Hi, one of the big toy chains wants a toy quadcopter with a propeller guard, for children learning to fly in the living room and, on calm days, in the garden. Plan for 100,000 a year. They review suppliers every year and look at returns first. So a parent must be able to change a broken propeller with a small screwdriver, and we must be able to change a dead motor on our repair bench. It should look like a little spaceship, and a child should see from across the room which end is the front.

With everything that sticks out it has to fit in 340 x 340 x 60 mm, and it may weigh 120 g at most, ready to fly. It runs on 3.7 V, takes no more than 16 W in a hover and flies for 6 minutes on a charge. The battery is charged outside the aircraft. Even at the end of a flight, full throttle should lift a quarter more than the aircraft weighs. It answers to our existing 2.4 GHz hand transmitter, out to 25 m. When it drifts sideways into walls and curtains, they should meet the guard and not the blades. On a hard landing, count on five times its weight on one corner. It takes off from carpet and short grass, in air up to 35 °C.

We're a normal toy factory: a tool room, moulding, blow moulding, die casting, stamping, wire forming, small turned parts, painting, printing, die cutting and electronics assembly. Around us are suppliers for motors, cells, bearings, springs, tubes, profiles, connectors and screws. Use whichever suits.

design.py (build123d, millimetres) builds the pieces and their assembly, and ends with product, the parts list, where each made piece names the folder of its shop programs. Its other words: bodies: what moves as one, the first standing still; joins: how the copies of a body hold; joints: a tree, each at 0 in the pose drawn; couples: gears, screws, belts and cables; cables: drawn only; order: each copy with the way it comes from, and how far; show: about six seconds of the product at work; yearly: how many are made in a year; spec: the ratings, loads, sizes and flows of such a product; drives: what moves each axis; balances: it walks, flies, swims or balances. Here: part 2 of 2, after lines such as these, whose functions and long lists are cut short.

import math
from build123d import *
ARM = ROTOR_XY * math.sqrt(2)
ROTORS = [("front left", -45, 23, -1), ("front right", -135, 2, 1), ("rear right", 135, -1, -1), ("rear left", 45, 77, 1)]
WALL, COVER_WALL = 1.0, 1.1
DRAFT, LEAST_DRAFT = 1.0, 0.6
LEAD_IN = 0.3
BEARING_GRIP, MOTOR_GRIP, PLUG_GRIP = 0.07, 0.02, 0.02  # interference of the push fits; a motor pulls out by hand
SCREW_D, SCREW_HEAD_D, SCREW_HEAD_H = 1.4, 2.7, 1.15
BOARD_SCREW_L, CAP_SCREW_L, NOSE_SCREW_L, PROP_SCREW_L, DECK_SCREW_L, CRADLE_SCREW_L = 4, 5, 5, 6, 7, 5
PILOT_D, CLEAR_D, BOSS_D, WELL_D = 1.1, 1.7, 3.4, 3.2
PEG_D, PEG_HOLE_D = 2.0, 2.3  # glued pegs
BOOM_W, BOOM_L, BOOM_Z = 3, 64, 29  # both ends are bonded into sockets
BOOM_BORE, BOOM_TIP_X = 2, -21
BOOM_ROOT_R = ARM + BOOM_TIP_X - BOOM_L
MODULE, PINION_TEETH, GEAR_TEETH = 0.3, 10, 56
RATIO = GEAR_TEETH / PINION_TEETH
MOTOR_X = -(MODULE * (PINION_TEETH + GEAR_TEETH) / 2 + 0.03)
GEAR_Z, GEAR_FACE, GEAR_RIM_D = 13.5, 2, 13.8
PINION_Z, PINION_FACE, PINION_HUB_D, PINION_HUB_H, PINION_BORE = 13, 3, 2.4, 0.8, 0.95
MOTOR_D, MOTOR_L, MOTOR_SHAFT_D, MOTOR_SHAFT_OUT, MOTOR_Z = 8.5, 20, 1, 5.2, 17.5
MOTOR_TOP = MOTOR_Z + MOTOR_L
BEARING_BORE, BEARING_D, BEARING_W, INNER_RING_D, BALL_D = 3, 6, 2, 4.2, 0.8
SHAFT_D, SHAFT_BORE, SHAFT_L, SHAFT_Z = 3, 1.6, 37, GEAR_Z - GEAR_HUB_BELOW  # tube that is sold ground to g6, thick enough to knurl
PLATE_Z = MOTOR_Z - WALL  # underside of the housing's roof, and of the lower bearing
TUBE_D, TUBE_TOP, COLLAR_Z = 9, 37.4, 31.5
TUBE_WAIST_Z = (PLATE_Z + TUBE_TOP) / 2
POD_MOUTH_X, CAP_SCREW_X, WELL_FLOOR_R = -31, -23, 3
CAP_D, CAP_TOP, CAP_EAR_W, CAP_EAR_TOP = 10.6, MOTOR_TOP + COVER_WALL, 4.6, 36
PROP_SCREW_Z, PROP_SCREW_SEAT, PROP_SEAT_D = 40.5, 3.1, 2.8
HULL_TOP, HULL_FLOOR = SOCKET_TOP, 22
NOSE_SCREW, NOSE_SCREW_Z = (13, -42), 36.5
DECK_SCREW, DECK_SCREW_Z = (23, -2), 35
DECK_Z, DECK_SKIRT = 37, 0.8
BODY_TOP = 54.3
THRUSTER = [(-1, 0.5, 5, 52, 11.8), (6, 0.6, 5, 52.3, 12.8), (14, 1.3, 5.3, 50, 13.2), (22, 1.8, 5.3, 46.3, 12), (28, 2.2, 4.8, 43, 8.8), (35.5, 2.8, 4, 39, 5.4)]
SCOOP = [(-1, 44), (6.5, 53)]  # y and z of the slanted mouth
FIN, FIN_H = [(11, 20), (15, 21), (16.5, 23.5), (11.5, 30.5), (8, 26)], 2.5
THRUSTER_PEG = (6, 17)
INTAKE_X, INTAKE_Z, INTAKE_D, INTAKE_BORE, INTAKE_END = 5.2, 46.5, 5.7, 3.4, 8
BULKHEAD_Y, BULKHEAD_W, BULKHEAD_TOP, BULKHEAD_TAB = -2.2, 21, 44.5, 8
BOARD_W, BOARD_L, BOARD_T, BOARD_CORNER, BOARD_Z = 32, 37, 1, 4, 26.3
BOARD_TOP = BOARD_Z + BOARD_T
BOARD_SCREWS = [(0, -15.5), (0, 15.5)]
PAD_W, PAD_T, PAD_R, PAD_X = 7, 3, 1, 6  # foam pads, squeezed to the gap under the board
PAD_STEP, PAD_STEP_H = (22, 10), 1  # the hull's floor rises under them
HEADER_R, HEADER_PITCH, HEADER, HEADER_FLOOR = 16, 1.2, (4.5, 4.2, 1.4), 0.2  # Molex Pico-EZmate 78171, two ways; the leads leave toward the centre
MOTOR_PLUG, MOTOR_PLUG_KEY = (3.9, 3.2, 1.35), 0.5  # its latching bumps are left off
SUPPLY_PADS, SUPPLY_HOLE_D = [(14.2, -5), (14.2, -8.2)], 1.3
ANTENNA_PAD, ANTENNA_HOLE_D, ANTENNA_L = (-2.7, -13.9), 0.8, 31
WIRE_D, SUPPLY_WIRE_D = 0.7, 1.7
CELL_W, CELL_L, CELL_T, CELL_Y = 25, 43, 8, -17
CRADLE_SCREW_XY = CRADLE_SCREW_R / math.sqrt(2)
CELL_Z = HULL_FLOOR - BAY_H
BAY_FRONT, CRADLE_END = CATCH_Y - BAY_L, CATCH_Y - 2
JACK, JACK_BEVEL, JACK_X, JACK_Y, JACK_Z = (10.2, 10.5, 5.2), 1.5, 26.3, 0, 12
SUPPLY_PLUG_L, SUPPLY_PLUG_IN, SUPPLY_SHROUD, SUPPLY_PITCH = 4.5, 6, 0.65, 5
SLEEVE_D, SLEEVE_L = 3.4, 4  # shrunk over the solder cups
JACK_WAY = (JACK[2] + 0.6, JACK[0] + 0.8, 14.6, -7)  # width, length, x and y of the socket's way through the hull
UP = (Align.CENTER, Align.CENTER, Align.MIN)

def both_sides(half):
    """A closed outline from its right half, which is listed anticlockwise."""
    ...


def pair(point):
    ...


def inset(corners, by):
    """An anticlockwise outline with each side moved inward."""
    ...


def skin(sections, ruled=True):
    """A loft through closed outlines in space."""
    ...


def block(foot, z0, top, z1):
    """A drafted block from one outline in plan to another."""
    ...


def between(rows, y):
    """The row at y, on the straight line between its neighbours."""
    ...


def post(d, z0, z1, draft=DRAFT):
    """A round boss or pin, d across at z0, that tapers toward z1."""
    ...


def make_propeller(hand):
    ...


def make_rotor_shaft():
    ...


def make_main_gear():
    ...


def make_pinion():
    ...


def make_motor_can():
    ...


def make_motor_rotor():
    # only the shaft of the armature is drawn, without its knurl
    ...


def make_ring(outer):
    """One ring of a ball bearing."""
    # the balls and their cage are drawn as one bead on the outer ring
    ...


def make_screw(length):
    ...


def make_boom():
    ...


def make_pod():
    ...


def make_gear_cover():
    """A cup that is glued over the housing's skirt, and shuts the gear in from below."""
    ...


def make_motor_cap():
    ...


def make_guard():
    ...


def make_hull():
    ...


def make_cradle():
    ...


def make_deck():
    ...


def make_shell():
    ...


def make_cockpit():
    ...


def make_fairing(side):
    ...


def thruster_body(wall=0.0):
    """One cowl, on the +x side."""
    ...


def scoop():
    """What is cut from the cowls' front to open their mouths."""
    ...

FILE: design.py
def make_thrusters():
    with BuildPart() as cowls:
        add(thruster_body())
        add(block(FIN, DECK_Z, inset(FIN, 0.5), DECK_Z + FIN_H))
        with Locations((0, THRUSTER[0][0], DECK_Z)):
            Box(2 * THRUSTER[0][1], 10, 1.5, align=(Align.MIN, Align.MIN, Align.MIN))
        add(thruster_body(COVER_WALL), mode=Mode.SUBTRACT)
        with Locations(THRUSTER_PEG):
            add(post(PEG_D + 0.25, between(THRUSTER, THRUSTER_PEG[1])[3] - 0.9, DECK_Z - WALL - 0.5, LEAST_DRAFT))
        add(scoop(), mode=Mode.SUBTRACT)
        mirror(about=Plane.YZ)
    return cowls.part


def intake_bevel():
    """What is cut from the intakes, so that their mouths slant like the cowls'."""
    (y0, z0), (y1, z1) = SCOOP
    with BuildPart() as cut:
        with BuildSketch(Plane.YZ):
            Polygon((BULKHEAD_Y, BULKHEAD_TOP), (BULKHEAD_Y + COVER_WALL, BULKHEAD_TOP), (BULKHEAD_Y + COVER_WALL + y1 - y0, BULKHEAD_TOP + z1 - z0), (BULKHEAD_Y, BULKHEAD_TOP + z1 - z0), align=None)
        extrude(amount=BULKHEAD_W / 2 - 0.5, both=True)
    return cut.part


def intake_places():
    return [Plane((x, BULKHEAD_Y, INTAKE_Z), x_dir=(1, 0, 0), z_dir=(0, 1, 0)) for x in (INTAKE_X, -INTAKE_X)]


def make_intakes():
    with BuildPart() as intakes:
        with BuildSketch(Plane.XZ.offset(-BULKHEAD_Y)):
            Polygon(*both_sides([(BULKHEAD_TAB / 2, DECK_Z - WALL), (BULKHEAD_TAB / 2, DECK_Z), (BULKHEAD_W / 2 + 0.5, DECK_Z), (BULKHEAD_W / 2 - 0.5, BULKHEAD_TOP)]), align=None)
        extrude(amount=-COVER_WALL)
        with Locations(*intake_places()):
            add(post(INTAKE_D, 0, INTAKE_END - BULKHEAD_Y, LEAST_DRAFT))
            add(post(INTAKE_BORE, 0, INTAKE_END - BULKHEAD_Y - 1.3 * WALL, LEAST_DRAFT), mode=Mode.SUBTRACT)
        add(intake_bevel(), mode=Mode.SUBTRACT)
    return intakes.part


# ---------------------------------------------------------------- Electrics

def board_outline():
    x, y = BOARD_W / 2, BOARD_L / 2
    return both_sides([(x - BOARD_CORNER, -y), (x, BOARD_CORNER - y), (x, y - BOARD_CORNER), (x - BOARD_CORNER, y)])


def make_board():
    with BuildPart() as board:
        with BuildSketch():
            Polygon(*board_outline(), align=None)
            with Locations(*BOARD_SCREWS):
                Circle(CLEAR_D / 2, mode=Mode.SUBTRACT)
            with Locations(*SUPPLY_PADS):
                Circle(SUPPLY_HOLE_D / 2, mode=Mode.SUBTRACT)
            with Locations(ANTENNA_PAD):
                Circle(ANTENNA_HOLE_D / 2, mode=Mode.SUBTRACT)
        extrude(amount=BOARD_T)
    return board.part


def make_board_pad():
    with BuildPart() as pad:
        with BuildSketch():
            RectangleRounded(PAD_W, PAD_W, PAD_R)
        extrude(amount=PAD_T)
    return pad.part


def keyed_plug_plan(play):
    """A motor plug in plan, with the bevels that key it."""
    with BuildSketch() as plan:
        with Locations((-HEADER[0] / 2, 0)):
            Rectangle(MOTOR_PLUG[0] + play, MOTOR_PLUG[1] + play, align=(Align.MIN, Align.CENTER))
        chamfer(plan.vertices().group_by(Axis.X)[-1], MOTOR_PLUG_KEY)
    return plan.sketch


def make_motor_socket():
    with BuildPart() as socket:
        Box(*HEADER, align=UP)
        with BuildSketch(Plane.XY.offset(HEADER_FLOOR)):
            add(keyed_plug_plan(-PLUG_GRIP))
        extrude(amount=HEADER[2], mode=Mode.SUBTRACT)
    return socket.part


def make_motor_plug():
    with BuildPart() as plug:
        extrude(keyed_plug_plan(0), amount=MOTOR_PLUG[2])
        chamfer(plug.edges().group_by(Axis.Z)[0], 0.1)
    return plug.part


def make_battery():
    with BuildPart() as cell:
        Box(CELL_W, CELL_L, CELL_T, align=(Align.CENTER, Align.MIN, Align.MIN))
        fillet(cell.edges().filter_by(Axis.Y), 2)
        chamfer(cell.faces().sort_by(Axis.Y)[0].edges(), 1.2)
    return cell.part


def supply_section(y, shrunk=0.0):
    """The outline of an XT30U at y; two bevels key it."""
    x, z = JACK[0] / 2, JACK[2] / 2
    outline = [(-x, -z), (x - JACK_BEVEL, -z), (x, JACK_BEVEL - z), (x, z - JACK_BEVEL), (x - JACK_BEVEL, z), (-x, z)]
    return [(x, y, z) for x, z in inset(outline, shrunk)]


def sleeves(y, way):
    return [Solid.make_cylinder(SLEEVE_D / 2, SLEEVE_L, Plane((x, y, 0), z_dir=(0, way, 0))) for x in (-SUPPLY_PITCH / 2, SUPPLY_PITCH / 2)]


def make_battery_socket():
    with BuildPart() as socket:
        add(skin([supply_section(0), supply_section(JACK[1])]))
        add(skin([supply_section(y, SUPPLY_SHROUD + PLUG_GRIP / 2) for y in (JACK[1] - SUPPLY_PLUG_IN, JACK[1])]), mode=Mode.SUBTRACT)
        add(sleeves(0, -1))
    return socket.part


def make_battery_plug():
    with BuildPart() as plug:
        add(skin([supply_section(0), supply_section(SUPPLY_PLUG_L)]))
        add(skin([supply_section(-SUPPLY_PLUG_IN, SUPPLY_SHROUD + LEAD_IN), *[supply_section(y, SUPPLY_SHROUD) for y in (LEAD_IN - SUPPLY_PLUG_IN, 0)]]))
        # a hollow for the finger in each face
        with Locations(*[(0, SUPPLY_PLUG_L / 2, side * JACK[2] / 2) for side in (-1, 1)]):
            Box(SUPPLY_PITCH, SUPPLY_PLUG_L - 2, 2 * LEAD_IN, mode=Mode.SUBTRACT)
        add(sleeves(SUPPLY_PLUG_L, 1))
    return plug.part


# ---------------------------------------------------------------- Assembly

ARMS = [Rot(0, 0, way) * Pos(ARM, 0) for _, way, _, _ in ROTORS]
BLADES = [Pos(arm.position) * Rot(0, 0, angle) for arm, (_, _, angle, _) in zip(ARMS, ROTORS)]
HEADERS = [arm * Pos(HEADER_R - ARM, 0, BOARD_TOP) for arm in ARMS]
BEARINGS = [arm * Pos(0, 0, z) for arm in ARMS for z in (PLATE_Z, TUBE_TOP - BEARING_W)]

if __name__ == "__main__":
    clockwise, anticlockwise = make_propeller(-1), make_propeller(1)
    pod, cap, boom, shaft, gear, pinion = make_pod(), make_motor_cap(), make_boom(), make_rotor_shaft(), make_main_gear(), make_pinion()
    can, rotor, socket, plug, pad = make_motor_can(), make_motor_rotor(), make_motor_socket(), make_motor_plug(), make_board_pad()
    outer_ring, inner_ring, gear_cover = make_ring(True), make_ring(False), make_gear_cover()
    screws = {length: make_screw(length) for length in {BOARD_SCREW_L, CAP_SCREW_L, NOSE_SCREW_L, PROP_SCREW_L, DECK_SCREW_L, CRADLE_SCREW_L}}
    assembly = Compound(children=[
        Location() * make_hull(),  # Hull-1
        Location() * make_deck(),  # Deck-1
        Location() * make_shell(),  # Shell-1
        Location() * make_cockpit(),  # Cockpit-1
        Location() * make_fairing(1),  # Left fairing-1
        Location() * make_fairing(-1),  # Right fairing-1
        Location() * make_thrusters(),  # Thrusters-1
        Location() * make_intakes(),  # Intakes-1
        Location() * make_guard(),  # Guard-1
        Location() * make_cradle(),  # Battery cradle-1
        Pos(0, CELL_Y, CELL_Z) * make_battery(),  # Battery-1
        Pos(JACK_X, JACK_Y, JACK_Z) * make_battery_socket(),  # Battery socket-1
        Pos(JACK_X, JACK_Y + JACK[1], JACK_Z) * make_battery_plug(),  # Battery plug-1
        Pos(0, 0, BOARD_Z) * make_board(),  # Control board-1
        *[Pos(x, 0, HULL_FLOOR + PAD_STEP_H + COVER_WALL) * pad for x in (PAD_X, -PAD_X)],  # Board pad
        Pos(0, 0, HULL_FLOOR + PAD_STEP_H - PAD_T) * pad,  # Cell pad-1
        Pos(0, BAY_FRONT, CELL_Z + CELL_T / 2) * Rot(-90, 0, 0) * pad,  # Cell pad-2
        *[header * socket for header in HEADERS],  # Motor socket
        *[header * Pos(0, 0, HEADER_FLOOR) * plug for header in HEADERS],  # Motor plug
        *[arm * Pos(BOOM_TIP_X - BOOM_L, 0, BOOM_Z) * boom for arm in ARMS],  # Boom
        *[arm * pod for arm in ARMS],  # Pod
        *[arm * gear_cover for arm in ARMS],  # Gear cover
        *[arm * cap for arm in ARMS],  # Motor cap
        *[arm * Pos(MOTOR_X, 0, MOTOR_Z) * can for arm in ARMS],  # Motor can
        *[arm * Pos(MOTOR_X, 0, MOTOR_Z) * rotor for arm in ARMS],  # Motor rotor
        *[arm * Pos(MOTOR_X, 0, PINION_Z) * Rot(0, 0, 180 / PINION_TEETH) * pinion for arm in ARMS],  # Pinion
        *[arm * Pos(0, 0, GEAR_Z) * gear for arm in ARMS],  # Main gear
        *[place * outer_ring for place in BEARINGS],  # Bearing outer ring
        *[place * inner_ring for place in BEARINGS],  # Bearing inner ring
        *[blade * Pos(0, 0, SHAFT_Z) * shaft for blade in BLADES],  # Rotor shaft
        BLADES[0] * clockwise,  # Red propeller CW-1
        BLADES[1] * anticlockwise,  # Red propeller CCW-1
        BLADES[2] * clockwise,  # Black propeller CW-1
        BLADES[3] * anticlockwise,  # Black propeller CCW-1
        *[blade * Pos(0, -PROP_SCREW_SEAT, PROP_SCREW_Z) * Rot(90, 0, 0) * screws[PROP_SCREW_L] for blade in BLADES],  # Propeller screw
        *[arm * Pos(CAP_SCREW_X, 0, CAP_EAR_TOP) * screws[CAP_SCREW_L] for arm in ARMS],  # Cap screw
        *[Pos(x, y, NOSE_SCREW_Z) * screws[NOSE_SCREW_L] for x, y in pair(NOSE_SCREW)],  # Nose screw
        *[Pos(x, y, DECK_SCREW_Z) * screws[DECK_SCREW_L] for x, y in pair(DECK_SCREW)],  # Deck screw
        *[Pos(x, y, BOARD_TOP) * screws[BOARD_SCREW_L] for x, y in BOARD_SCREWS],  # Board screw
        *[Pos(x * CRADLE_SCREW_XY, y * CRADLE_SCREW_XY, HULL_FLOOR - COVER_WALL) * Rot(180, 0, 0) * screws[CRADLE_SCREW_L] for x in (1, -1) for y in (1, -1)],  # Cradle screw
    ])


# ---------------------------------------------------------------- Product

RED, BLACK, GREY = "#b01820 plastic", "#18181b plastic", "#38383c plastic"
PROPELLERS = ["Red propeller CW-1", "Red propeller CCW-1", "Black propeller CW-1", "Black propeller CCW-1"]
NUMBERED = [(k + 1, name, ARMS[k], hand) for k, (name, _, _, hand) in enumerate(ROTORS)]
ABOVE, BELOW, BEHIND = [0, 0, 1], [0, 0, -1], [0, 1, 0]
MOTOR = "coreless DC motor 8.5 x 20 with knurled shaft and flying leads, 3.7 V, 50000 rpm unloaded, 2.4 A at full load, 8 A stalled"
BEARING = "ball bearing MR63, open, 3 x 6 x 2"


def made(folder, material, finish):
    return {"folder": folder, "material": material, "finish": finish}


def tapping(length):
    return {"bought": f"TAPPING {SCREW_D}x{length}", "finish": "nickel"}


def copies(piece, count=4):
    return [f"{piece}-{k + 1}" for k in range(count)]


def point(place, *xyz):
    return list((place * Pos(*xyz)).position)


def heading(place, *xyz):
    return list((place * Pos(*xyz)).position - place.position)


def put(pieces, way=None, travel=15):
    step = {"put": pieces if isinstance(pieces, list) else [pieces]}
    return {**step, "from": way, "travel": travel} if way else step


def arm_steps(k, name, arm):
    """One arm, built and wired on the bench, and bonded into the hull in a jig that keeps the shafts parallel."""
    return [
        {"group": f"{name} motor", "steps": [put([f"Motor can-{k}", f"Motor rotor-{k}"]), put(f"Pinion-{k}", BELOW, 8)]},
        {"group": f"{name} shaft", "steps": [put(f"Rotor shaft-{k}"), put(f"Main gear-{k}", BELOW, 10)]},
        {"group": f"{name} arm", "steps": [
            put(f"Pod-{k}"),
            put([f"Bearing outer ring-{2 * k - 1}", f"Bearing inner ring-{2 * k - 1}"], BELOW, 20),
            put([f"Bearing outer ring-{2 * k}", f"Bearing inner ring-{2 * k}"], ABOVE, 8),
            put(f"@{name} shaft", BELOW, 50),
            put(f"@{name} motor", ABOVE, 40),
            put(f"Gear cover-{k}", BELOW),
            put(f"Boom-{k}", heading(arm, -1, 0, 0))]},
        put(f"@{name} arm", heading(arm, 1, 0, 0), 20)]


def cable(d, colour, place, way):
    """A wire through (point, direction) pairs that are given in the frame of place."""
    return {"d": d, "finish": f"{colour} plastic", "through": [["frame", point(place, *at), heading(place, *along)] for at, along in way]}


def motor_lead(arm, side, colour):
    """Out of the motor's back, over and down the pod's well, through the boom, and in a slack loop over its plug and into it."""
    y, bend, inward, outward = side * 0.45, 2.2, (-1, 0, 0), (1, 0, 0)
    start, plug, level = MOTOR_X - 2.2, HEADER_R - HEADER[0] / 2 - ARM, BOARD_TOP + HEADER_FLOOR + MOTOR_PLUG[2] / 2
    well, way = start - 2 * bend, side * HEADER_PITCH / 2
    return cable(WIRE_D, colour, arm, [
        ((start, y, MOTOR_TOP), ABOVE), ((start - bend, y, MOTOR_TOP + bend + 0.5), inward), ((well, y, MOTOR_TOP), BELOW), ((well, y, BOOM_Z + bend), BELOW),
        ((well - bend, y, BOOM_Z), inward), ((BOOM_TIP_X - BOOM_L / 2, y, BOOM_Z), inward), ((BOOM_ROOT_R - 2 - ARM, y, BOOM_Z), inward),
        ((plug, way, level + 2 * bend), inward), ((plug - bend, way, level + bend), BELOW), ((plug, way, level), outward)])


def supply_leads(k, colour):
    """From the cell round to its plug, and from the socket up to the board."""
    x, (pad_x, pad_y), ahead, bend = JACK_X + SUPPLY_PITCH * (k - 0.5), SUPPLY_PADS[k], (0, -1, 0), 5.5 + 2 * k
    plug_end, socket_end = JACK_Y + JACK[1] + SUPPLY_PLUG_L + SLEEVE_L, JACK_Y - SLEEVE_L
    cell_x, cell_end, z = CELL_W / 2 - 3 - 2 * k, CELL_Y + CELL_L, CELL_Z + CELL_T / 2
    way = (JACK_WAY[2] + 1.5, pad_y - 1.5 - k, HULL_FLOOR)
    return [cable(SUPPLY_WIRE_D, colour, Location(), [((cell_x, cell_end, z), BEHIND), ((cell_x, cell_end + 4, z), BEHIND), ((cell_x + bend, cell_end + 4 + bend, z), (1, 0, 0)),
                                                      ((cell_x + 2 * bend + 1, cell_end + 4, z - 1), (0.3, -1, -0.3)), ((x, plug_end, JACK_Z), ahead)]),
            cable(SUPPLY_WIRE_D, colour, Location(), [((x, socket_end, JACK_Z), ahead), ((x - 0.75 * bend, socket_end - bend, JACK_Z + 0.6 * bend), (-0.7, 0, 0.7)),
                                                      (way, (-0.5, 0.3, 1)), ((pad_x, pad_y, BOARD_Z), (-0.2, 0.2, 1))])]


def antenna():
    x, y = ANTENNA_PAD
    return cable(WIRE_D, "white", Location(), [((x, y, BOARD_TOP), ABOVE), ((x, y - 3, BOARD_TOP + 3), (0, -1, 0)), ((x, y - ANTENNA_L + 2, BOARD_TOP + 3), (0, -1, 0))])


product = {
    "name": "Toy quadcopter with propeller guard",
    "yearly": 100000,
    "pieces": {
        "Hull": made("hull", "ABS", BLACK),
        "Deck": made("deck", "ABS", "#2c2c2f plastic"),
        "Shell": made("shell", "ABS", RED),
        "Cockpit": made("cockpit", "ABS", "silver paint"),
        "Left fairing": made("left_fairing", "ABS", RED),
        "Right fairing": made("right_fairing", "ABS", RED),
        "Thrusters": made("thrusters", "ABS", RED),
        "Intakes": made("intakes", "ABS", BLACK),
        "Guard": made("guard", "PA6", BLACK),
        "Battery cradle": made("battery_cradle", "ABS", BLACK),
        "Control board": made("control_board", "FR4", "green"),
        "Board pad": made("board_pad", "foam", "black foam"),
        "Cell pad": made("board_pad", "foam", "black foam"),
        "Pod": made("pod", "PA6", BLACK),
        "Gear cover": made("gear_cover", "PA6", BLACK),
        "Motor cap": made("motor_cap", "PA6", BLACK),
        "Pinion": made("pinion", "PA6", "#efe9d2 plastic"),
        "Main gear": made("main_gear", "acetal (POM)", "white plastic"),
        "Rotor shaft": made("rotor_shaft", "steel C45", "blackened steel"),
        "Red propeller CW": made("propeller_cw", "ABS", "#d42f2c plastic"),
        "Red propeller CCW": made("propeller_ccw", "ABS", "#d42f2c plastic"),
        "Black propeller CW": made("propeller_cw", "ABS", GREY),
        "Black propeller CCW": made("propeller_ccw", "ABS", GREY),
        "Boom": {"bought": f"pultruded carbon-fibre square tube {BOOM_W} x {BOOM_W}, bore {BOOM_BORE}, cut to {BOOM_L}", "material": "carbon fibre", "finish": "#26262a plastic", "grams": 0.58},
        "Motor can": {"bought": MOTOR, "material": "steel", "finish": "nickel", "grams": 4.85},
        "Motor rotor": {"bought": MOTOR, "material": "steel", "finish": "steel", "grams": 0.15},
        "Bearing outer ring": {"bought": BEARING, "material": "bearing steel 100Cr6", "finish": "steel", "grams": 0.14},
        "Bearing inner ring": {"bought": BEARING, "material": "bearing steel 100Cr6", "finish": "steel", "grams": 0.07},
        "Battery": {"bought": "lithium-polymer pouch cell 8 x 25 x 43, 3.7 V 500 mAh 25C, with 12 A protection circuit and thermistor", "finish": "aluminium", "grams": 15},
        "Battery socket": {"bought": "Amass XT30U-M connector, 2 pins, 15 A", "material": "PA6", "finish": "black plastic", "grams": 0.8},
        "Battery plug": {"bought": "Amass XT30U-F connector, 2 pins, 15 A", "material": "PA6", "finish": "black plastic", "grams": 0.9},
        "Motor socket": {"bought": "Molex Pico-EZmate header 78171-0002, 2 pins, 3 A", "material": "PA6", "finish": "#efe9d2 plastic", "grams": 0.03},
        "Motor plug": {"bought": "Molex Pico-EZmate plug 78172-0002 with contacts for 28 AWG, 2 pins, 3 A", "material": "PA6", "finish": "black plastic", "grams": 0.03},
        "Propeller screw": tapping(PROP_SCREW_L), "Cap screw": tapping(CAP_SCREW_L), "Nose screw": tapping(NOSE_SCREW_L),
        "Deck screw": tapping(DECK_SCREW_L), "Board screw": tapping(BOARD_SCREW_L), "Cradle screw": tapping(CRADLE_SCREW_L),
    },
    "bodies": {
        "frame": ["Hull-1"],
        **{f"{name} rotor": [f"Rotor shaft-{k}", f"Main gear-{k}", PROPELLERS[k - 1], f"Propeller screw-{k}", f"Bearing inner ring-{2 * k - 1}", f"Bearing inner ring-{2 * k}"]
           for k, name, _, _ in NUMBERED},
        **{f"{name} armature": [f"Motor rotor-{k}", f"Pinion-{k}"] for k, name, _, _ in NUMBERED},
    },
    # The booms are bonded with epoxy, over 120 mm2 in a pod and 110 in the hull; the square sockets carry bending and twist.
    "joins": [
        ["Shell-1", "Deck-1", "glue"], ["Cockpit-1", "Shell-1", "glue"], ["Thrusters-1", "Deck-1", "glue"], ["Intakes-1", "Deck-1", "glue"],
        ["Left fairing-1", "Hull-1", "glue"], ["Right fairing-1", "Hull-1", "glue"], ["Board pad-1", "Hull-1", "glue"], ["Board pad-2", "Hull-1", "glue"],
        ["Cell pad-1", "Hull-1", "glue"], ["Cell pad-2", "Battery cradle-1", "glue"], ["Battery-1", "Battery cradle-1", "snap"], ["Battery plug-1", "Battery socket-1", "press"],
        *[join for k, _, _, _ in NUMBERED for join in (
            [f"Boom-{k}", "Hull-1", "glue"], [f"Boom-{k}", f"Pod-{k}", "glue"], [f"Gear cover-{k}", f"Pod-{k}", "glue"],
            [f"Motor can-{k}", f"Pod-{k}", "press"], [f"Motor can-{k}", f"Motor cap-{k}", "press"],
            [f"Bearing outer ring-{2 * k - 1}", f"Pod-{k}", "press"], [f"Bearing outer ring-{2 * k}", f"Pod-{k}", "press"],
            [f"Pinion-{k}", f"Motor rotor-{k}", "press"], [f"Main gear-{k}", f"Rotor shaft-{k}", "press"],
            [f"Motor socket-{k}", "Control board-1", "solder"], [f"Motor plug-{k}", f"Motor socket-{k}", "press"])],
    ],
    "joints": [joint for _, name, arm, _ in NUMBERED for joint in (
        {"name": name, "type": "hinge", "on": "frame", "moves": f"{name} rotor", "at": point(arm, 0, 0, TUBE_WAIST_Z), "axis": ABOVE},
        {"name": f"{name} motor", "type": "hinge", "on": "frame", "moves": f"{name} armature", "at": point(arm, MOTOR_X, 0, MOTOR_Z), "axis": ABOVE})],
    "couples": [{"follows": f"{name} motor", "drive": name, "ratio": -RATIO, "between": [f"Pinion-{k}", f"Main gear-{k}"]} for k, name, _, _ in NUMBERED],
    # Each motor gives 0.95 mN m at 1.5 A in a hover and 1.54 at 2.4 A on full throttle; the stage passes 90%.
    # A propeller then lifts 27 g at 3700 rpm and 43 g at 4700. These are estimates for this class
    "drives": [{"joint": name, "by": [f"Motor can-{k}", f"Motor rotor-{k}"], "rated": 0.0048, "peak": 0.0077, "speed": 4700 * 6, "brake": False} for k, name, _, _ in NUMBERED],
    "balances": True,
    # Rails: VBAT, 3.7 V from the cell, by the red and black 20 AWG leads and the XT30U pair (15 A) to J1; the cell cuts out at 12 A.
    #        It gives 4.3 A in a hover at 108 g (4 x 1.5 A at 72% duty), about 4.7 A at 114 g, and up to 9.6 A on full throttle.
    #        +3V0, 40 mA from regulator U4, for the controller U1, the gyro and accelerometer U2, the radio U3 and the status lamp D5.
    # Motors 1 to 4: VBAT to MOSFETs Q1 to Q4 (5 A each), by sockets J2 to J5 (3 A) and a pair of 28 AWG leads through each boom; 2.4 A on full throttle.
    #        A blocked motor would draw 8 A. Shunts R15 to R18 (20 milliohms, 0.25 W) report each motor's current to U1, whose firmware must ramp the start,
    #        give 3 V at the motor as full throttle, hold each motor under 2.6 A, and stop all four when one stays at that limit for 0.3 s.
    #        Black and white leads turn a propeller clockwise, red and blue ones anticlockwise.
    #        All four sockets and plugs have one pin-out: pin 1 is VBAT (white or red), pin 2 the MOSFET (black or blue).
    # Radio: a 31 mm wire aerial on J6 ends free in the nose. There is no brake, encoder or stop button: the controller's firmware, which is
    #        not part of this design, must cut the motors without a signal, and arm them only with the throttle down; until then
    #        R5 to R8 keep the MOSFETs off. Pulling the battery's plug isolates all.
    "cables": [
        *[motor_lead(arm, side, colour) for _, _, arm, hand in NUMBERED for side, colour in zip((1, -1), ("red", "blue") if hand > 0 else ("white", "black"))],
        *supply_leads(0, "red"), *supply_leads(1, "black"), antenna(),
    ],
    # Each motor's leads are pushed through its boom on the bench, and their contacts click into the plug there; they unlatch to change a motor.
    # The plug then passes the hull's socket ahead of the boom. The battery socket hangs on the board's leads, and goes down through
    # the hull as the board goes in. The steps show the pieces alone
    "order": [
        put("Hull-1"),
        *[step for k, name, arm, _ in NUMBERED for step in arm_steps(k, name, arm)],
        put(copies("Board pad", 2), ABOVE),
        {"group": "board", "steps": [put("Control board-1"), put(copies("Motor socket"), ABOVE, 6)]},
        put("@board", ABOVE), put(copies("Board screw", 2), ABOVE), put(copies("Motor plug"), ABOVE),
        put("Battery socket-1", BELOW), put("Cell pad-1", BELOW),
        {"group": "cradle", "steps": [put("Battery cradle-1"), put("Cell pad-2", BEHIND, 50)]},
        put("@cradle", BELOW, 25), put(copies("Cradle screw"), BELOW, 25),
        put(["Left fairing-1", "Right fairing-1"], ABOVE),
        {"group": "cover", "steps": [put("Deck-1"), put("Intakes-1", ABOVE), put("Thrusters-1", ABOVE, 25), put("Shell-1", ABOVE, 25), put("Cockpit-1", ABOVE)]},
        put("@cover", ABOVE, 25), put(copies("Nose screw", 2) + copies("Deck screw", 2), ABOVE, 25),
        put("Guard-1", ABOVE, 30), put(copies("Motor cap"), ABOVE), put(copies("Cap screw"), ABOVE),
        put(PROPELLERS, ABOVE, 20),
        *[put(f"Propeller screw-{k + 1}", heading(blade, 0, -1, 0), 10) for k, blade in enumerate(BLADES)],
        put("Battery-1", BEHIND, 50), put("Battery plug-1", BEHIND, 20),
    ],
    "show": [{"move": {name: hand * 360 * turns for (_, name, _, hand), turns in zip(NUMBERED, totals)}, "seconds": 1.5, "steady": True}
             for totals in ((1, 1, 1, 1), (4, 4, 4, 4), (6, 6, 8, 8), (10, 8, 12, 10))],
    "spec": {"grams": 114, "size": [337, 337, BODY_TOP], "volts": 3.7, "watts": 17.5, "run_hours": 0.1},
}
